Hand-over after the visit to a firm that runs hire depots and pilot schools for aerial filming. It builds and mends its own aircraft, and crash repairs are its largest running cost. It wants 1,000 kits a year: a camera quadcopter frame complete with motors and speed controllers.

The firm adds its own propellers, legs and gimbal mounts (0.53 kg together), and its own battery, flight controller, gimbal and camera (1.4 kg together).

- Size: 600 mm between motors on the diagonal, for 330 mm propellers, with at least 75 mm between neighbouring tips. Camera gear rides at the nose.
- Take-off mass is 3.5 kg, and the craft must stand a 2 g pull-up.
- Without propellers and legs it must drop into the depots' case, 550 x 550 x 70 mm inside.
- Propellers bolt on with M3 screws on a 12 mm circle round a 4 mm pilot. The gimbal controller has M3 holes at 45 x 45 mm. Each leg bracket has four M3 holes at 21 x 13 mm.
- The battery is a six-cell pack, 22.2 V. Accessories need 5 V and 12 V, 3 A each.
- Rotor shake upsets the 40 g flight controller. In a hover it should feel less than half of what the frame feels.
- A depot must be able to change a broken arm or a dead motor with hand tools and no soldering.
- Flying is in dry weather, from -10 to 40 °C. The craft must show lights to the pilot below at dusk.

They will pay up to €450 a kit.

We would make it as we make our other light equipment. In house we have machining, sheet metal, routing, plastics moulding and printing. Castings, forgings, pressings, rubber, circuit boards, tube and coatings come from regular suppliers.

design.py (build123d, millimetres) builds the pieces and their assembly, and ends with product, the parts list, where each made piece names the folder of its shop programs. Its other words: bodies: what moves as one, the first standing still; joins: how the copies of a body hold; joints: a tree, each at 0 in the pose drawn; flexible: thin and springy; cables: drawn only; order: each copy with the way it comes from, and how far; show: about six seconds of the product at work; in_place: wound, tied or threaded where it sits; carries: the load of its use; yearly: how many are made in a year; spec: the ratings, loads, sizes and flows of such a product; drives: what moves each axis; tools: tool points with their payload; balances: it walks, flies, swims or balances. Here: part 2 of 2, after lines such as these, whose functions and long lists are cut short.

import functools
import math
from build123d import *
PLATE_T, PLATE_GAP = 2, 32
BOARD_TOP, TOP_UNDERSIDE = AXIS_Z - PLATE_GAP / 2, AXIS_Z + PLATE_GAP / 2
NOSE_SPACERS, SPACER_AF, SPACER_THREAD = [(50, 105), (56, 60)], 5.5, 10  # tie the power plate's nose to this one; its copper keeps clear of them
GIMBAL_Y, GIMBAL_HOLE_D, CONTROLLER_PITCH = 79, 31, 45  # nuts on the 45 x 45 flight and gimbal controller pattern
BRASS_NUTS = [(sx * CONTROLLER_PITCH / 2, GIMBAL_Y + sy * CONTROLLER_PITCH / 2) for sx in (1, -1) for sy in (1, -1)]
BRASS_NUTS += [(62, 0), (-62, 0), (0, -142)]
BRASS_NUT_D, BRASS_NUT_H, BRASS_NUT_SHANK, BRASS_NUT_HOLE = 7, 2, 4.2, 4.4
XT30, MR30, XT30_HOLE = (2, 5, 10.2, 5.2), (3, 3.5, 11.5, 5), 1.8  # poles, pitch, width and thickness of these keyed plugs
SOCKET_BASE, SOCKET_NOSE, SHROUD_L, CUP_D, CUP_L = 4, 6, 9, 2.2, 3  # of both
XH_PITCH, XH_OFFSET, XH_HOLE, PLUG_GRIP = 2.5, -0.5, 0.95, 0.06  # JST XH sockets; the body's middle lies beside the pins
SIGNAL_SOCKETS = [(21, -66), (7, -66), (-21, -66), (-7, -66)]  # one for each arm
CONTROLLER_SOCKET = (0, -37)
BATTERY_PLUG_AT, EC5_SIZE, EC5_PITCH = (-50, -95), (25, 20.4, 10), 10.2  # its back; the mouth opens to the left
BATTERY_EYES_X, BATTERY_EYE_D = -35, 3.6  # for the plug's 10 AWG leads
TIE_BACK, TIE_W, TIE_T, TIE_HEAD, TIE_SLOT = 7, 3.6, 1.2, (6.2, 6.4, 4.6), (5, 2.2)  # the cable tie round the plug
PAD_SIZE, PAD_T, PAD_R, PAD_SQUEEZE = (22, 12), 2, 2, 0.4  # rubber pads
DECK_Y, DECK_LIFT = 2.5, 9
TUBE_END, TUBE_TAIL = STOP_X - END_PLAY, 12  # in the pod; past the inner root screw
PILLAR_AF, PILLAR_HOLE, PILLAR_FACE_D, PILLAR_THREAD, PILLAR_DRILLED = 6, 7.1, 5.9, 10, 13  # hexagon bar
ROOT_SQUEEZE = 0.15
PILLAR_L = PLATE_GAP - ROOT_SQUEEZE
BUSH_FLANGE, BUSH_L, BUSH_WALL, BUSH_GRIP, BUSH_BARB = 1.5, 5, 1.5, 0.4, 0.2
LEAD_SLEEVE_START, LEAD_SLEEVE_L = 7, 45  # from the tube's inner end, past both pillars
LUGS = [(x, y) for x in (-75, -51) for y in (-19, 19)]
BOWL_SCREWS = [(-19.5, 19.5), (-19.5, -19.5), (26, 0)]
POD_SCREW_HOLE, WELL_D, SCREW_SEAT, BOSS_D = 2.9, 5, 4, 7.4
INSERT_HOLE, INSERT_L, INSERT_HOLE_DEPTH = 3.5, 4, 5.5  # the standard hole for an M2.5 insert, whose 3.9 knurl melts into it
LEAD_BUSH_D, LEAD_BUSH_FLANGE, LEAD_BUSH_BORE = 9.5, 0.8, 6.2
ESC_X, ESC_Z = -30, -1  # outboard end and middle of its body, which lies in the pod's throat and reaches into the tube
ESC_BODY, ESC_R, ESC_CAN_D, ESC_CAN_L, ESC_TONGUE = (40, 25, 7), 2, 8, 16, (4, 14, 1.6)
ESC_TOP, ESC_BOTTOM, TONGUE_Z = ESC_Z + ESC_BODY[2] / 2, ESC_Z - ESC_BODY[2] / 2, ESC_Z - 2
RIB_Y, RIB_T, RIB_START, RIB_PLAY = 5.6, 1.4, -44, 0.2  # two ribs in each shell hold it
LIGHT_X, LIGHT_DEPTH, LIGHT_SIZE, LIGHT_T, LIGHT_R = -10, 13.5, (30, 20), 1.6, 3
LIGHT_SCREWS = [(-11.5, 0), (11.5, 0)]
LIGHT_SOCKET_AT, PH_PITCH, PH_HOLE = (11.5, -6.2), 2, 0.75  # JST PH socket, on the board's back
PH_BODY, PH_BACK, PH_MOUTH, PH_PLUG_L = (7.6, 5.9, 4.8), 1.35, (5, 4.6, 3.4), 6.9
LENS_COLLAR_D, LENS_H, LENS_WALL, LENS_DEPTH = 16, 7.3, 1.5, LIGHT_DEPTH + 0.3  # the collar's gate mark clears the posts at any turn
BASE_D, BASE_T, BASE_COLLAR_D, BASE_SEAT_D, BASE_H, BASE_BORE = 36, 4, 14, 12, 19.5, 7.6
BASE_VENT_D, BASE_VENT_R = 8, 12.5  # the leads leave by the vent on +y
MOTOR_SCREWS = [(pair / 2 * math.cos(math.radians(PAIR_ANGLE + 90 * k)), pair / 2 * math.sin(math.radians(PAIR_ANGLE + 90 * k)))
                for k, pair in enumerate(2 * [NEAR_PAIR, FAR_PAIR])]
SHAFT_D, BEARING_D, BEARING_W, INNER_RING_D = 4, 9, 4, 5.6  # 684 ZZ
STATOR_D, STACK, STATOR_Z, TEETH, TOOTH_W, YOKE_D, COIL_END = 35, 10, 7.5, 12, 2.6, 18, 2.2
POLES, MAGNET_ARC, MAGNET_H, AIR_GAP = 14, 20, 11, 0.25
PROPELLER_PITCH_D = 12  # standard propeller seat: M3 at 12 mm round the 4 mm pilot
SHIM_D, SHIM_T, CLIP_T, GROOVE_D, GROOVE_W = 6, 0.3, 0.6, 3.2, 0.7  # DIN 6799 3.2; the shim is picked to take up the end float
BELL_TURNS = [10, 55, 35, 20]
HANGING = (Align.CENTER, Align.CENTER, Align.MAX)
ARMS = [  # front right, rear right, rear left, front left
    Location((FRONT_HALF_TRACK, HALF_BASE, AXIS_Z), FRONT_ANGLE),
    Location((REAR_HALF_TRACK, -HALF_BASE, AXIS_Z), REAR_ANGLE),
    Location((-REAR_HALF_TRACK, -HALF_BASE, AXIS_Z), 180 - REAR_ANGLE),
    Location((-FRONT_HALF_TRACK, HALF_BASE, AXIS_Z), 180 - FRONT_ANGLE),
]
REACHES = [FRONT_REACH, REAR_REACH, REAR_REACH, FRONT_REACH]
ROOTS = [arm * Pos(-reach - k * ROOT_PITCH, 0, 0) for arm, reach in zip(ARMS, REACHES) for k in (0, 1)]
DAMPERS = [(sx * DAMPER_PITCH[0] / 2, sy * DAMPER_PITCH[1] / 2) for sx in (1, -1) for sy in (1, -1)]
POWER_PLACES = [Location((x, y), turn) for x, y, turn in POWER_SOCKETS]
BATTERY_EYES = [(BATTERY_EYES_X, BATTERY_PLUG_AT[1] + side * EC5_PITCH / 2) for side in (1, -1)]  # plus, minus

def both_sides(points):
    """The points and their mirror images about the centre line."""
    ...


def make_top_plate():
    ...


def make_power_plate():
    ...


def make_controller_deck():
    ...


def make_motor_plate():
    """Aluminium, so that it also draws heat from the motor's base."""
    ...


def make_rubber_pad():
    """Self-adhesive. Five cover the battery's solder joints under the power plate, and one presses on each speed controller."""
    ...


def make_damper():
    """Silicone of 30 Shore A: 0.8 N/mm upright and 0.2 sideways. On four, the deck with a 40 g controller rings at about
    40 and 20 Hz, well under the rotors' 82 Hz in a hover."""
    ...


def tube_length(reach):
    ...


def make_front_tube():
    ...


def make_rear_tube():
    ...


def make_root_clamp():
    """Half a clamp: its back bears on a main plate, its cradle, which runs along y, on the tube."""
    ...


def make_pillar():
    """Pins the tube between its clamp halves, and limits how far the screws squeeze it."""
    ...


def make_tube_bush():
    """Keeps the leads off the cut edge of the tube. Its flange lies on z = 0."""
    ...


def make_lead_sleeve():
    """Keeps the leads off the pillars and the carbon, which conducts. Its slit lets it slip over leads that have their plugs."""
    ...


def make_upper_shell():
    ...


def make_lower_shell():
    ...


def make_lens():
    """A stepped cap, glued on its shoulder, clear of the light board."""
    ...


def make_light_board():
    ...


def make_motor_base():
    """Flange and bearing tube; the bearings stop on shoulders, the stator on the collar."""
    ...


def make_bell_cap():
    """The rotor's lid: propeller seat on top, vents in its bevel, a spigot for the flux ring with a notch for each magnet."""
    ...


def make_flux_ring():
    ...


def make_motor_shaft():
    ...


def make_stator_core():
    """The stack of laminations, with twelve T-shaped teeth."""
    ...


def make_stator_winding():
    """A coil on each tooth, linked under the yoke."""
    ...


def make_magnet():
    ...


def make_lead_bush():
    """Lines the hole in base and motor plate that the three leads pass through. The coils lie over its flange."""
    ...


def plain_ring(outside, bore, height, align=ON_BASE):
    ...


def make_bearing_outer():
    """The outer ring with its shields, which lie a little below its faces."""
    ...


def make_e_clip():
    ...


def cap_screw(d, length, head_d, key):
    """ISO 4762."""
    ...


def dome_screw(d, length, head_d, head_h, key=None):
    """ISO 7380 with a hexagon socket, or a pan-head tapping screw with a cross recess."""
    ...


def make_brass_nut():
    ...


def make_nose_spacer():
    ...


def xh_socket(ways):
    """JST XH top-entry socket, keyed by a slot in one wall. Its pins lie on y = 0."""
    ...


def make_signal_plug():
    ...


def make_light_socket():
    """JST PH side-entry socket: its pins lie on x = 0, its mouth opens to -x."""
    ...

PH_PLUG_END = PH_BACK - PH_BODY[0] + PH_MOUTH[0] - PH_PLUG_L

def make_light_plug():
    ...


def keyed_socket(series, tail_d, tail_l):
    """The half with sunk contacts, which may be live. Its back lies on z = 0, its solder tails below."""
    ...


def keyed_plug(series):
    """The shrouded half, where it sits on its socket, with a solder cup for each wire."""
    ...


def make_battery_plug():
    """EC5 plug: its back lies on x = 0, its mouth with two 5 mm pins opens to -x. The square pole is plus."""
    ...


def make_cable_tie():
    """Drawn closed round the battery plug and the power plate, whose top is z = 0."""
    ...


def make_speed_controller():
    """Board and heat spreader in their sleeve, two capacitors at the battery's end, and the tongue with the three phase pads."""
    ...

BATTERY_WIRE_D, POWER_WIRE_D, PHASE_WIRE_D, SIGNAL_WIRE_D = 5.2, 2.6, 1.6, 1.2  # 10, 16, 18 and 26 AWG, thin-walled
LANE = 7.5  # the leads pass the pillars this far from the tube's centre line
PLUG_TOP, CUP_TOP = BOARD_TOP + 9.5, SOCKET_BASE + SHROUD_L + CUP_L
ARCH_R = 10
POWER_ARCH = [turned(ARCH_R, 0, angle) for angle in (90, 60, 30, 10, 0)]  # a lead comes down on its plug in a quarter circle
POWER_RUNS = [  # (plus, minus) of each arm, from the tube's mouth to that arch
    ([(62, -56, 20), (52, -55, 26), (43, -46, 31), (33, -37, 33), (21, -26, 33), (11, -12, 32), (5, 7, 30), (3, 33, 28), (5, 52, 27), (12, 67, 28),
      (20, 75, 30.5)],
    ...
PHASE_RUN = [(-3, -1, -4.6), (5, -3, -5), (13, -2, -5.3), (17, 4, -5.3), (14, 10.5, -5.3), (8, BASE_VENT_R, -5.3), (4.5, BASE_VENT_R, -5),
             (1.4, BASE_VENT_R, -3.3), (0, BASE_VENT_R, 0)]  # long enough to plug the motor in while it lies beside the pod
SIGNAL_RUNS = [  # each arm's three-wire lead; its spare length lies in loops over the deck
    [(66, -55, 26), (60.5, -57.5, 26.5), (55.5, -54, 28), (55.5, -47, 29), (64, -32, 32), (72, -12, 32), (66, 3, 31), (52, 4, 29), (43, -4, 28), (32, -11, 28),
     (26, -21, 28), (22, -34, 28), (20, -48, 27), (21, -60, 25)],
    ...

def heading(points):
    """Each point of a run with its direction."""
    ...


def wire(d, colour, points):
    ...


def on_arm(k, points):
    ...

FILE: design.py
def through_tube(k, y, z):
    """A straight lane from behind the speed controller to the tube's mouth."""
    mouth = TUBE_END - tube_length(REACHES[k]) - BUSH_FLANGE
    return [(TUBE_END - 85, y, z), (TUBE_END - 100, y, z), (mouth + 10, y, z), (mouth, y, z)]


def arm_wires(k):
    """Power, signal, light and phase wires of one arm."""
    wires, back = [], ESC_X - ESC_BODY[0]
    for colour, side, run in zip(("red", "black"), (1, -1), POWER_RUNS[k]):
        pod = [(x, side * (ESC_BODY[1] / 2 - 2.3), ESC_Z) for x in (back, back - ESC_CAN_L, back - ESC_CAN_L - 5)]
        arch = [(POWER_PLACES[k] * Pos(side * XT30[1] / 2, y - ARCH_R, BOARD_TOP + CUP_TOP + z)).position for y, z in POWER_ARCH]
        wires.append(wire(POWER_WIRE_D, colour, on_arm(k, pod + through_tube(k, side * LANE, -3)) + run + arch))

    # The lead's white and black wires end on the controller, its red one on the light; a short black wire is the light's return.
    def from_light(side):
        x, y, z = LIGHT_SEAT + Vector(PH_PLUG_END, side * PH_PITCH / 2, PH_BODY[2] / 2)
        return [(x, y, z), (x - 3, y, z), *((along, 3.2 + side * 0.7, -9) for along in (ESC_X + 5, TUBE_END))]

    plug_x, plug_y = SIGNAL_SOCKETS[k]
    for colour, left in zip(("white", "red", "black"), (1, 0, -1)):
        lane = LANE - left * SIGNAL_WIRE_D
        pod = [(back + 3, lane, ESC_TOP), (back - 4, lane, ESC_TOP + 2.5)] if left else from_light(1) + [(back - ESC_CAN_L, 3.9, -8.5), (back - 38, 4.4, -2)]
        run = [p + Vector(-way.Y, way.X, 0).normalized() * left * SIGNAL_WIRE_D for p, way in heading(SIGNAL_RUNS[k])]
        plug = [(plug_x + left * XH_PITCH, plug_y, z) for z in (PLUG_TOP + 2, PLUG_TOP)]
        wires.append(wire(SIGNAL_WIRE_D, colour, on_arm(k, pod + through_tube(k, lane, 4)) + run + plug))
    wires.append(wire(SIGNAL_WIRE_D, "black", on_arm(k, from_light(-1) + [(back + 12, 2.2, -7.5), (back + 3, 2, ESC_BOTTOM)])))

    for left in (1, 0, -1):
        step = left * (PHASE_WIRE_D + 0.1)
        cups = [PHASE_SEAT + Vector(x, left * MR30[1], 0) for x in (CUP_TOP, CUP_TOP + 2)]
        run = [p + Vector(-way.Y, way.X, 0).normalized() * step for p, way in heading(PHASE_RUN)]
        coil = [(0, BASE_VENT_R - step, z) for z in (PLATE_T, PLATE_T + STATOR_Z - COIL_END)]
        wires.append(wire(PHASE_WIRE_D, "black", on_arm(k, cups + run + coil)))
    return wires


def battery_wires():
    """From the battery plug to its eyes, into which the stripped ends are bent."""
    x, z = BATTERY_PLUG_AT[0], BOARD_TOP + EC5_SIZE[2] / 2
    return [wire(BATTERY_WIRE_D, colour, [(x, y, z), (x + 3, y, z), (end, y, BOARD_TOP + BATTERY_WIRE_D / 2)])
            for colour, (end, y) in zip(("red", "black"), BATTERY_EYES)]


LIGHT_TOP = LIGHT_T - LIGHT_DEPTH
LIGHT_SEAT = Vector(LIGHT_X + LIGHT_SOCKET_AT[0], -LIGHT_SOCKET_AT[1], LIGHT_TOP)
PHASE_SEAT = Vector(ESC_X + ESC_TONGUE[0], 0, TONGUE_Z - CUP_D / 2)  # the socket's tails lie under the controller's tongue
BELLS = [arm * Location((0, 0, PLATE_T), turn) for arm, turn in zip(ARMS, BELL_TURNS)]
MOTORS = [arm * Pos(0, 0, PLATE_T) for arm in ARMS]
BELLIES = [arm * Rot(180, 0, 0) for arm in ARMS]  # the frame of each lower shell

if __name__ == "__main__":
    upper_shell, lower_shell, motor_plate, lens = make_upper_shell(), make_lower_shell(), make_motor_plate(), make_lens()
    front_tube, rear_tube, bush, clamp, pillar = make_front_tube(), make_rear_tube(), make_tube_bush(), make_root_clamp(), make_pillar()
    controller, light, damper = make_speed_controller(), make_light_board(), make_damper()
    base, core, winding, cap = make_motor_base(), make_stator_core(), make_stator_winding(), make_bell_cap()
    flux_ring, magnet, shaft, clip = make_flux_ring(), make_magnet(), make_motor_shaft(), make_e_clip()
    outer_ring, inner_ring = make_bearing_outer(), plain_ring(INNER_RING_D, SHAFT_D, BEARING_W)
    shim, insert = plain_ring(SHIM_D, SHAFT_D + 0.1, SHIM_T), plain_ring(INSERT_HOLE, 2.5, INSERT_L, HANGING)
    root_screw, motor_screw = dome_screw(4, 10, 7.6, 2.2, 2.5), dome_screw(3, 6, 5.7, 1.65, 2)
    sleeve_screw, bowl_screw = cap_screw(2.5, 10, 4.5, 2), cap_screw(2.5, 8, 4.5, 2)
    lead_sleeve, spacer, spacer_screw = make_lead_sleeve(), make_nose_spacer(), dome_screw(3, 8, 5.7, 1.65, 2)
    board_screw, lead_bush = dome_screw(2.2, 6.5, 4.2, 1.8), make_lead_bush()
    brass_nut, signal_socket, signal_plug = make_brass_nut(), xh_socket(3), make_signal_plug()
    power_socket, power_plug = keyed_socket(XT30, XT30_HOLE - 0.3, PLATE_T), keyed_plug(XT30)
    phase_socket, phase_plug = keyed_socket(MR30, CUP_D, CUP_L), keyed_plug(MR30)
    light_socket, light_plug, pad = make_light_socket(), make_light_plug(), make_rubber_pad()
    upside_down, across, outward = Rot(180, 0, 0), Rot(0, 0, 90), Plane.YZ.location
    covered = POWER_PLACES + [Pos(BATTERY_EYES_X, BATTERY_PLUG_AT[1]) * across]
    poles = [Rot(0, 0, 360 * k / POLES - MAGNET_ARC / 2) for k in range(POLES)]
    tube_roots = [arm * Pos(TUBE_END - tube_length(reach), 0, 0) for arm, reach in zip(ARMS, REACHES)]
    assembly = Compound(children=[
        Pos(0, 0, BOARD_TOP - PLATE_T) * make_power_plate(),  # Power plate-1
        Pos(0, 0, TOP_UNDERSIDE) * make_top_plate(),  # Top plate-1
        Pos(0, DECK_Y, BOARD_TOP + DECK_LIFT) * make_controller_deck(),  # Controller deck-1
        *[Pos(x, DECK_Y + y, BOARD_TOP + DECK_LIFT / 2) * damper for x, y in DAMPERS],  # Damper
        *[Pos(x, y, BOARD_TOP) * brass_nut for x, y in BRASS_NUTS],  # Brass nut
        *[Pos(x, y, BOARD_TOP) * spacer for x, y in both_sides(NOSE_SPACERS)],  # Nose spacer
        *[Pos(x, y, BOARD_TOP - PLATE_T) * upside_down * spacer_screw for x, y in both_sides(NOSE_SPACERS)],  # Spacer screw
        *[Pos(x, y, TOP_UNDERSIDE + PLATE_T) * spacer_screw for x, y in both_sides(NOSE_SPACERS)],  # Spacer screw
        Pos(*BATTERY_PLUG_AT, BOARD_TOP) * make_battery_plug(),  # Battery plug-1
        Pos(*BATTERY_PLUG_AT, BOARD_TOP) * Pos(-TIE_BACK, 0) * make_cable_tie(),  # Cable tie-1
        *[place * Pos(0, 0, BOARD_TOP) * power_socket for place in POWER_PLACES],  # Power socket
        *[place * Pos(0, 0, BOARD_TOP) * power_plug for place in POWER_PLACES],  # Power plug
        Pos(*CONTROLLER_SOCKET, BOARD_TOP) * xh_socket(6),  # Controller socket-1
        *[Pos(x, y, BOARD_TOP) * signal_socket for x, y in SIGNAL_SOCKETS],  # Signal socket
        *[Pos(x, y, BOARD_TOP + 2) * signal_plug for x, y in SIGNAL_SOCKETS],  # Signal plug
        *[root * Pos(0, 0, -ROOT_SQUEEZE / 2) * across * pillar for root in ROOTS],  # Pillar
        *[root * side * Pos(0, 0, -PLATE_GAP / 2) * across * clamp for side in (Pos(), upside_down) for root in ROOTS],  # Root clamp
        *[root * side * Pos(0, 0, PLATE_GAP / 2 + PLATE_T) * root_screw for side in (upside_down, Pos()) for root in ROOTS],  # Root screw
        *[tube_roots[k] * front_tube for k in (0, 3)],  # Front tube
        *[tube_roots[k] * rear_tube for k in (1, 2)],  # Rear tube
        *[root * Rot(0, 90, 0) * Pos(0, 0, -BUSH_FLANGE) * bush for root in tube_roots],  # Tube bush
        *[root * side * Pos(LEAD_SLEEVE_START, 0, 0) * outward * lead_sleeve for root in tube_roots for side in (Pos(), upside_down)],  # Lead sleeve
        *[arm * upper_shell for arm in ARMS],  # Upper shell
        *[belly * lower_shell for belly in BELLIES],  # Lower shell
        *[arm * Pos(x, y, SCREW_SEAT) * sleeve_screw for arm in ARMS for x, y in LUGS],  # Sleeve screw
        *[arm * Pos(x, y, SCREW_SEAT) * bowl_screw for arm in ARMS for x, y in BOWL_SCREWS],  # Bowl screw
        *[arm * Pos(x, y, 0) * insert for arm in ARMS for x, y in BOWL_SCREWS],  # Insert
        *[arm * Pos(ESC_X, 0, ESC_Z) * controller for arm in ARMS],  # Speed controller
        *[arm * Pos((RIB_START + ESC_X) / 2, 0, ESC_TOP) * across * pad for arm in ARMS],  # Rubber pad
        *[place * Pos(0, 0, BOARD_TOP - PLATE_T - PAD_T) * pad for place in covered],  # Rubber pad
        *[arm * Pos(PHASE_SEAT) * outward * phase_socket for arm in ARMS],  # Phase socket
        *[arm * Pos(PHASE_SEAT) * outward * phase_plug for arm in ARMS],  # Phase plug
        *[belly * Pos(LIGHT_X, 0, LIGHT_DEPTH - LIGHT_T) * light for belly in BELLIES],  # Light board
        *[arm * Pos(LIGHT_SEAT) * light_socket for arm in ARMS],  # Light socket
        *[arm * Pos(LIGHT_SEAT) * light_plug for arm in ARMS],  # Light plug
        *[arm * Pos(LIGHT_X + x, y, LIGHT_TOP) * board_screw for arm in ARMS for x, y in LIGHT_SCREWS],  # Board screw
        *[belly * Pos(LIGHT_X, 0, LENS_DEPTH) * lens for belly in BELLIES],  # Lens
        *[arm * motor_plate for arm in ARMS],  # Motor plate
        *[arm * Pos(x, y, 0) * upside_down * motor_screw for arm in ARMS for x, y in MOTOR_SCREWS],  # Motor screw
        *[motor * base for motor in MOTORS],  # Motor base
        *[motor * Pos(0, BASE_VENT_R, BASE_T + LEAD_BUSH_FLANGE) * upside_down * lead_bush for motor in MOTORS],  # Lead bush
        *[motor * core for motor in MOTORS],  # Stator core
        *[motor * winding for motor in MOTORS],  # Stator winding
        *[motor * Pos(0, 0, z) * outer_ring for motor in MOTORS for z in (0, BASE_H - BEARING_W)],  # Bearing outer ring
        *[bell * Pos(0, 0, z) * inner_ring for bell in BELLS for z in (0, BASE_H - BEARING_W)],  # Bearing inner ring
        *[bell * shaft for bell in BELLS],  # Motor shaft
        *[bell * cap for bell in BELLS],  # Bell cap
        *[bell * flux_ring for bell in BELLS],  # Flux ring
        *[bell * pole * magnet for bell in BELLS for pole in poles[0::2]],  # Rotor magnet
        *[bell * pole * magnet for bell in BELLS for pole in poles[1::2]],  # South magnet
        *[bell * Pos(0, 0, -SHIM_T) * shim for bell in BELLS],  # Shim
        *[bell * Pos(0, 0, -SHIM_T - CLIP_T) * clip for bell in BELLS],  # E-clip
    ])


def copies(name, first, count=1):
    return [f"{name}-{n}" for n in range(first, first + count)]


def of_arm(name, k, count=1):
    """The copies of a piece that belong to arm k."""
    return copies(name, k * count + 1, count)


def magnets(k):
    return of_arm("Rotor magnet", k, POLES // 2) + of_arm("South magnet", k, POLES // 2)


def made(folder, material, finish, **more):
    return {"folder": folder, "material": material, "finish": finish, **more}


def thread(d, pitch, x, y, start, end):
    return {"male": False, "d": d, "pitch": pitch, "from": [x, y, start], "to": [x, y, end]}


def connector(name, finish, grams):
    return {"bought": name, "material": "nylon and brass", "finish": f"{finish} plastic", "grams": grams}


def put(names, way, travel):
    return {"put": names, "from": list(way), "travel": travel}


UP, DOWN = (0, 0, 1), (0, 0, -1)
ROTORS = ["front right rotor", "rear right rotor", "rear left rotor", "front left rotor"]
TUBES = ["Front tube-1", "Rear tube-1", "Rear tube-2", "Front tube-2"]
CARBON, NYLON = "#2c2c2e plastic", "#141415 plastic"
STATOR = "wound stator of a brushless outrunner motor 3510, 12 slots, 350 KV, 25.2 V, 15 A"
MAGNET = {"material": "neodymium", "finish": "nickel", "grams": 0.76}
CELLS_V, TORQUE_PER_AMP, RATED_A, PEAK_A, FREE_RPM = 22.2, 0.027, 10, 15, 7770
THRUST = 17.2  # newtons on each motor: twice the hover load at 3.5 kg


def arm_joins(k):
    (base,), (cap,), (ring,), (shaft,) = (of_arm(name, k) for name in ("Motor base", "Bell cap", "Flux ring", "Motor shaft"))
    (upper,), (lower,), (controller,), (light,) = (of_arm(name, k) for name in ("Upper shell", "Lower shell", "Speed controller", "Light board"))
    boards = {"Signal": "Power plate-1", "Power": "Power plate-1", "Phase": controller, "Light": light}
    return [[*of_arm("Stator core", k), base, "glue"], [cap, ring, "glue"], [shaft, cap, "press"], [*of_arm("Lead bush", k), base, "press"],
            *([outer, base, "press"] for outer in of_arm("Bearing outer ring", k, 2)),
            # The inner rings are a push fit on the shaft, and are located by their balls, which are not drawn
            *([inner, shaft, "press"] for inner in of_arm("Bearing inner ring", k, 2)),
            *([magnet, ring, "glue"] for magnet in magnets(k)),
            *([insert, lower, "press"] for insert in of_arm("Insert", k, 3)),  # melted in flush with a hot tip; the knurl is not drawn
            [*of_arm("Lens", k), lower, "glue"],
            [upper, TUBES[k], "clamp"], [lower, TUBES[k], "clamp"], [*of_arm("Tube bush", k), TUBES[k], "press"],
            *([sleeve, TUBES[k], "glue"] for sleeve in of_arm("Lead sleeve", k, 2)),
            [*of_arm("Rubber pad", k), controller, "glue"],
            *([*of_arm(f"{lead} socket", k), board, "solder"] for lead, board in boards.items()),
            # each plug's own friction lock, which a hand undoes
            *([*of_arm(f"{lead} plug", k), *of_arm(f"{lead} socket", k), "press"] for lead in boards)]


def arm_steps(k):
    """Rotor, motor, controller, light and arm are built aside, one into the next. All leads are soldered or crimped to their plugs beforehand."""
    outer, inner = of_arm("Bearing outer ring", k, 2), of_arm("Bearing inner ring", k, 2)
    inboard, behind_clip = -ARMS[k].x_axis.direction, -BELLS[k].x_axis.direction
    return [
        # The magnets go into the cap's notches, north and south by turns. Once cured, the bell is spun and balanced to G6.3,
        # 0.4 g mm, with epoxy putty inside the cap's rim; the putty is not drawn
        {"group": f"bell {k + 1}", "steps": [
            {"put": of_arm("Flux ring", k)}, put(of_arm("Bell cap", k), UP, 10), put(magnets(k), DOWN, 20), put(of_arm("Motor shaft", k), UP, 35)]},
        # The shaft goes through the upper bearing while a tube anvil, in the empty lower seat, backs its inner ring.
        # A flat sleeve then pushes the lower bearing home by both rings, with flange and shaft backed, so that no ball takes the force.
        {"group": f"motor {k + 1}", "steps": [
            {"put": of_arm("Motor base", k)}, put([outer[1], inner[1]], UP, 10),
            put(of_arm("Lead bush", k), UP, 25), put(of_arm("Stator core", k) + of_arm("Stator winding", k), UP, 20), put([f"@bell {k + 1}"], UP, 30),
            put([outer[0], inner[0]], DOWN, 10), put(of_arm("Shim", k), DOWN, 5), put(of_arm("E-clip", k), behind_clip, 25),
            put(of_arm("Motor plate", k), DOWN, 10), put(of_arm("Motor screw", k, 4), DOWN, 10)]},
        {"group": f"controller {k + 1}", "steps": [
            {"put": of_arm("Speed controller", k)}, put(of_arm("Phase socket", k), DOWN, 10), put(of_arm("Rubber pad", k), UP, 5)]},
        {"group": f"light {k + 1}", "steps": [{"put": of_arm("Light board", k)}, put(of_arm("Light socket", k), UP, 10)]},
        # The controller's leads are drawn through the tube, and the two go into the shell together, the tube on its peg.
        {"group": f"arm {k + 1}", "steps": [
            {"put": of_arm("Lower shell", k)}, put(of_arm("Insert", k, 3), UP, 10), put(of_arm("Lens", k), UP, 25),
            put([f"@light {k + 1}"], UP, 20), put(of_arm("Board screw", k, 2), UP, 20),
            put([TUBES[k], f"@controller {k + 1}"], UP, 20), put(of_arm("Lead sleeve", k, 2), inboard, 55), put(of_arm("Tube bush", k), inboard, 10),
            {"put": of_arm("Light plug", k), "path": [list(inboard * 6), [0, 0, 20]]},
            {"put": of_arm("Phase plug", k), "path": [list(inboard * -7), [0, 0, 20]]},
            put([f"@motor {k + 1}"], UP, 10), put(of_arm("Upper shell", k), UP, 40),
            put(of_arm("Sleeve screw", k, 4), UP, 25), put(of_arm("Bowl screw", k, 3), UP, 40)]},
    ]


product = {
    "name": "600 mm carbon quadcopter frame with motors and speed controllers",
    "yearly": 1000,
    "pieces": {
        "Power plate": made("power_plate", "FR4", "#0c0c0d plastic"),
        "Top plate": made("top_plate", "phenolic laminate", CARBON),
        "Controller deck": made("controller_deck", "phenolic laminate", CARBON),
        "Front tube": made("front_tube", "carbon fibre", CARBON),
        "Rear tube": made("rear_tube", "carbon fibre", CARBON),
        "Lead sleeve": made("lead_sleeve", "rubber EPDM", "black rubber"),
        "Damper": made("damper", "silicone", "light grey rubber"),
        "Rubber pad": made("rubber_pad", "rubber EPDM", "black rubber"),
        "Pillar": made("pillar", "stainless steel 303", "stainless steel",
                       threads=[thread(4, 0.7, 0, 0, s * PILLAR_L / 2, s * (PILLAR_L / 2 - PILLAR_THREAD)) for s in (1, -1)]),
        "Root clamp": made("root_clamp", "PA6-GF30", NYLON),
        "Tube bush": made("tube_bush", "TPE", "black rubber"),
        "Upper shell": made("upper_shell", "PA6-GF30", NYLON),
        "Lower shell": made("lower_shell", "PA6-GF30", NYLON),
        "Lens": made("lens", "PC", "clear"),
        "Motor plate": made("motor_plate", "aluminium 5052-H32", "black anodised"),
        "Light board": made("light_board", "FR4", "white plastic"),
        "Motor base": made("motor_base", "aluminium 6061-T6", "black anodised"),
        "Bell cap": made("bell_cap", "aluminium 7075-T6", "black anodised"),
        "Flux ring": made("flux_ring", "mild steel S235", "black paint"),
        "Motor shaft": made("motor_shaft", "stainless steel 420", "stainless steel"),
        "Lead bush": made("lead_bush", "silicone", "black rubber"),
        "Speed controller": {"bought": "brushless speed controller 40 A, 2 to 6 cells, 60 x 25 x 8, synchronous bridge on a heat spreader, "
                                       "2 x 330 uF 35 V low-ESR and ceramic capacitors, cuts back when hot or stalled",
                             "material": "FR4 and aluminium in a shrink sleeve", "finish": "black plastic", "grams": 26},
        "Stator core": {"bought": STATOR, "material": "electrical steel", "finish": "steel", "grams": 36},
        "Stator winding": {"bought": STATOR, "material": "enamelled copper wire", "finish": "copper", "grams": 24},
        "Rotor magnet": {"bought": "motor arc magnet N45SH, 38.4 x 35.5 x 11, 20 degrees, north pole inside", **MAGNET},
        "South magnet": {"bought": "motor arc magnet N45SH, 38.4 x 35.5 x 11, 20 degrees, south pole inside", **MAGNET},
        "Bearing outer ring": {"bought": "BEARING 684"},
        "Bearing inner ring": {"bought": "BEARING 684"},
        "Shim": {"bought": "shim ring 4 x 6 x 0.3", "material": "brass", "finish": "brass", "grams": 0.04},
        "E-clip": {"bought": "DIN6799 3.2"},
        "Root screw": {"bought": "ISO7380 M4x10 with locking patch", "finish": "stainless steel"},
        "Motor screw": {"bought": "ISO7380 M3x6 with locking patch", "finish": "stainless steel"},
        "Sleeve screw": {"bought": "hexagon socket thread-forming screw for plastics 2.5 x 10", "material": "stainless steel", "finish": "stainless steel",
                         "grams": 0.6, "threads": [{"male": True, "d": 2.5, "pitch": -1.1, "from": [0, 0, 0], "to": [0, 0, -10]}]},
        "Bowl screw": {"bought": "ISO4762 M2.5x8 with locking patch", "finish": "stainless steel"},
        "Spacer screw": {"bought": "ISO7380 M3x8 with locking patch", "finish": "stainless steel"},
        "Nose spacer": {"bought": "hexagon spacer M3 x 32, 5.5 across flats, threaded at both ends", "material": "aluminium", "finish": "black anodised",
                        "grams": 1.9, "threads": [thread(3, 0.5, 0, 0, 0, SPACER_THREAD),
                                                  thread(3, 0.5, 0, 0, PLATE_GAP, PLATE_GAP - SPACER_THREAD)]},
        "Insert": {"bought": "INSERT M2.5x4"},
        "Board screw": {"bought": "TAPPING 2.2x6.5"},
        "Brass nut": {"bought": "solder-in circuit board nut M3, 7 x 2", "material": "brass", "finish": "brass", "grams": 0.6,
                      "threads": [thread(3, 0.5, 0, 0, BRASS_NUT_H, 0.2 - PLATE_T)]},
        "Battery plug": connector("EC5 battery plug for 10 AWG leads, 2 poles, 120 A", "blue", 9),
        "Cable tie": {"bought": "cable tie 3.6 x 140, nylon, 180 N", "material": "pa66", "finish": "black plastic", "grams": 0.5, "flexible": True},
        "Power socket": connector("XT30UPB-F board socket, 2 poles, 15 A lasting, 30 A peak", "yellow", 1),
        "Power plug": connector("XT30U-M cable plug, 2 poles, 15 A lasting, 30 A peak", "yellow", 0.9),
        "Phase socket": connector("MR30-FB socket, 3 poles, 15 A lasting, 30 A peak", "yellow", 1.3),
        "Phase plug": connector("MR30-M cable plug, 3 poles, 15 A lasting, 30 A peak", "yellow", 1.2),
        "Controller socket": connector("JST XH socket B6B-XH-A, 3 A", "white", 0.7),
        "Signal socket": connector("JST XH socket B3B-XH-A, 3 A", "white", 0.4),
        "Signal plug": connector("JST XH plug XHP-3 with crimp contacts, 3 A", "white", 0.3),
        "Light socket": connector("JST PH socket S2B-PH-K, 2 A", "white", 0.2),
        "Light plug": connector("JST PH plug PHR-2 with crimp contacts, 2 A", "white", 0.1),
    },
    "bodies": {
        "frame": ["Power plate-1"],
        **{rotor: [copy for name, count in (("Bell cap", 1), ("Flux ring", 1), ("Motor shaft", 1), ("Bearing inner ring", 2), ("Shim", 1),
                                            ("E-clip", 1)) for copy in of_arm(name, k, count)] + magnets(k)
           for k, rotor in enumerate(ROTORS)},
    },
    "joins": [
        *(join for k in range(4) for join in arm_joins(k)),
        *([nut, "Power plate-1", "solder"] for nut in copies("Brass nut", 1, len(BRASS_NUTS))),
        ["Controller socket-1", "Power plate-1", "solder"], ["Cable tie-1", "Battery plug-1", "tie"], ["Cable tie-1", "Power plate-1", "tie"],
        *([pad, "Power plate-1", "glue"] for pad in copies("Rubber pad", 5, 5)),
        # A damper's soft heads are stretched and pulled through the plates
        *([damper, plate, "snap"] for damper in copies("Damper", 1, 4) for plate in ("Power plate-1", "Controller deck-1")),
    ],
    # Seen from above, the front right and rear left rotors turn counterclockwise, the other two clockwise.
    # All four are wired alike; the direction is set in each controller's firmware.
    "joints": [{"name": rotor, "type": "hinge", "on": "frame", "moves": rotor, "at": list(MOTORS[k].position), "axis": [0, 0, (-1) ** k]}
               for k, rotor in enumerate(ROTORS)],
    "drives": [{"joint": rotor, "by": of_arm("Stator core", k) + of_arm("Flux ring", k), "rated": TORQUE_PER_AMP * RATED_A,
                "peak": TORQUE_PER_AMP * PEAK_A, "speed": 6 * FREE_RPM, "brake": False} for k, rotor in enumerate(ROTORS)],
    "tools": [{"on": "Power plate-1", "at": [0, 0, BOARD_TOP - PLATE_T], "payload_kg": 1.4}],  # battery, gimbal and camera
    "balances": True,  # it flies once propellers, battery and flight controller are fitted; as built it rests on its pods
    # Rails. The three converters, with their fuses and sockets, are still to be laid out
    #   Battery, 22.2 V (25.2 V full), 43 A at the motors' rating and 63 A at full throttle: the 120 A plug and its 10 AWG leads, the power
    #     plate's planes, then an XT30 plug and a red and a black 16 AWG wire to each 40 A speed controller (10 A lasting, 15 A peak).
    #     This path has no fuse, which would drop the craft; the controllers watch voltage, heat and stalling.
    #     A controller loses about 1.2 W at 10 A, and lies in the air that its motor draws through the tube: some 30 K of rise even in still air.
    #   5 V, 3 A, for the flight controller's socket alone: a step-down converter of its own on the power plate, behind a 2 A fuse.
    #   5 V, 3 A, for accessories: a second converter behind a 2 A fuse; four PH sockets in the nose, each with a 2 A fuse.
    #   12 V, 3 A: a third converter behind a 4 A fuse; four XH sockets in the nose, which no 5 V plug fits, each with a 2 A fuse,
    #     and, behind a 0.5 A fuse, each light through its signal lead's red wire.
    # Each motor: three 18 AWG phase wires with an MR30 plug, to its controller. It has no brake or encoder; the controller reads the back-EMF.
    # Each throttle signal: flight controller's socket, a track to the arm's socket, then the white wire of its lead.
    # There is no stop button: the controllers stop on loss of signal, and pulling the battery plug cuts everything.
    "cables": [*battery_wires(), *(cable for k in range(4) for cable in arm_wires(k))],
    "order": [
        *(step for k in range(4) for step in arm_steps(k)),
        {"put": ["Power plate-1"]},
        put(copies("Brass nut", 1, len(BRASS_NUTS)), UP, 10),
        put(["Battery plug-1", "Controller socket-1", *copies("Signal socket", 1, 4), *copies("Power socket", 1, 4)], UP, 10),
        {"put": ["Cable tie-1"], "in_place": "tied"},
        put(copies("Rubber pad", 5, 5), DOWN, 5),  # over the joints, once these are clipped flush
        put(copies("Damper", 1, 4), UP, 10),
        put(["Controller deck-1"], UP, 10),
        put(copies("Nose spacer", 1, 4), UP, 10),
        put(copies("Spacer screw", 1, 4), DOWN, 15),
        put(copies("Pillar", 1, 8), UP, 10),
        put(copies("Root screw", 1, 8), DOWN, 15),  # drawn tight last, when the clamps hold the pillars from turning
        put(copies("Root clamp", 1, 8), UP, 35),
        *(put([f"@arm {k + 1}"], UP, 40) for k in range(4)),
        put(copies("Root clamp", 9, 8), UP, 10),
        put(copies("Signal plug", 1, 4) + copies("Power plug", 1, 4), UP, 15),
        put(["Top plate-1"], UP, 10),
        put(copies("Root screw", 9, 8) + copies("Spacer screw", 5, 4), UP, 15),
    ],
    "show": [
        *({"move": {rotor: 360}, "seconds": 0.6} for rotor in ROTORS),
        {"light": True, "seconds": 0.3},
        {"move": dict.fromkeys(ROTORS, 1800), "seconds": 2, "steady": True},
        {"move": dict(zip(ROTORS, (3600, 2520, 3600, 2520))), "seconds": 1.5, "steady": True},
    ],
    "carries": [{"on": ["Power plate-1"], "newtons": 4 * THRUST}],  # the whole take-off mass in a 2 g pull-up
    "spec": {
        "loads": [{"on": cap, "newtons": THRUST, "way": list(UP)} for cap in copies("Bell cap", 1, 4)],
        # The kit weighs 2,100 g. Less, by estimate, what is not fitted: propellers 80, legs 250, battery and gimbal plate with its mounts 200.
        "grams": 2100 - 80 - 250 - 200,
        "mates": [["Power plate-1", f"holes {CONTROLLER_PITCH}"], ["Bell cap-1", f"PCD {PROPELLER_PITCH_D}"]],
        "volts": CELLS_V,
        "watts": 4 * PEAK_A * CELLS_V,
    },
}
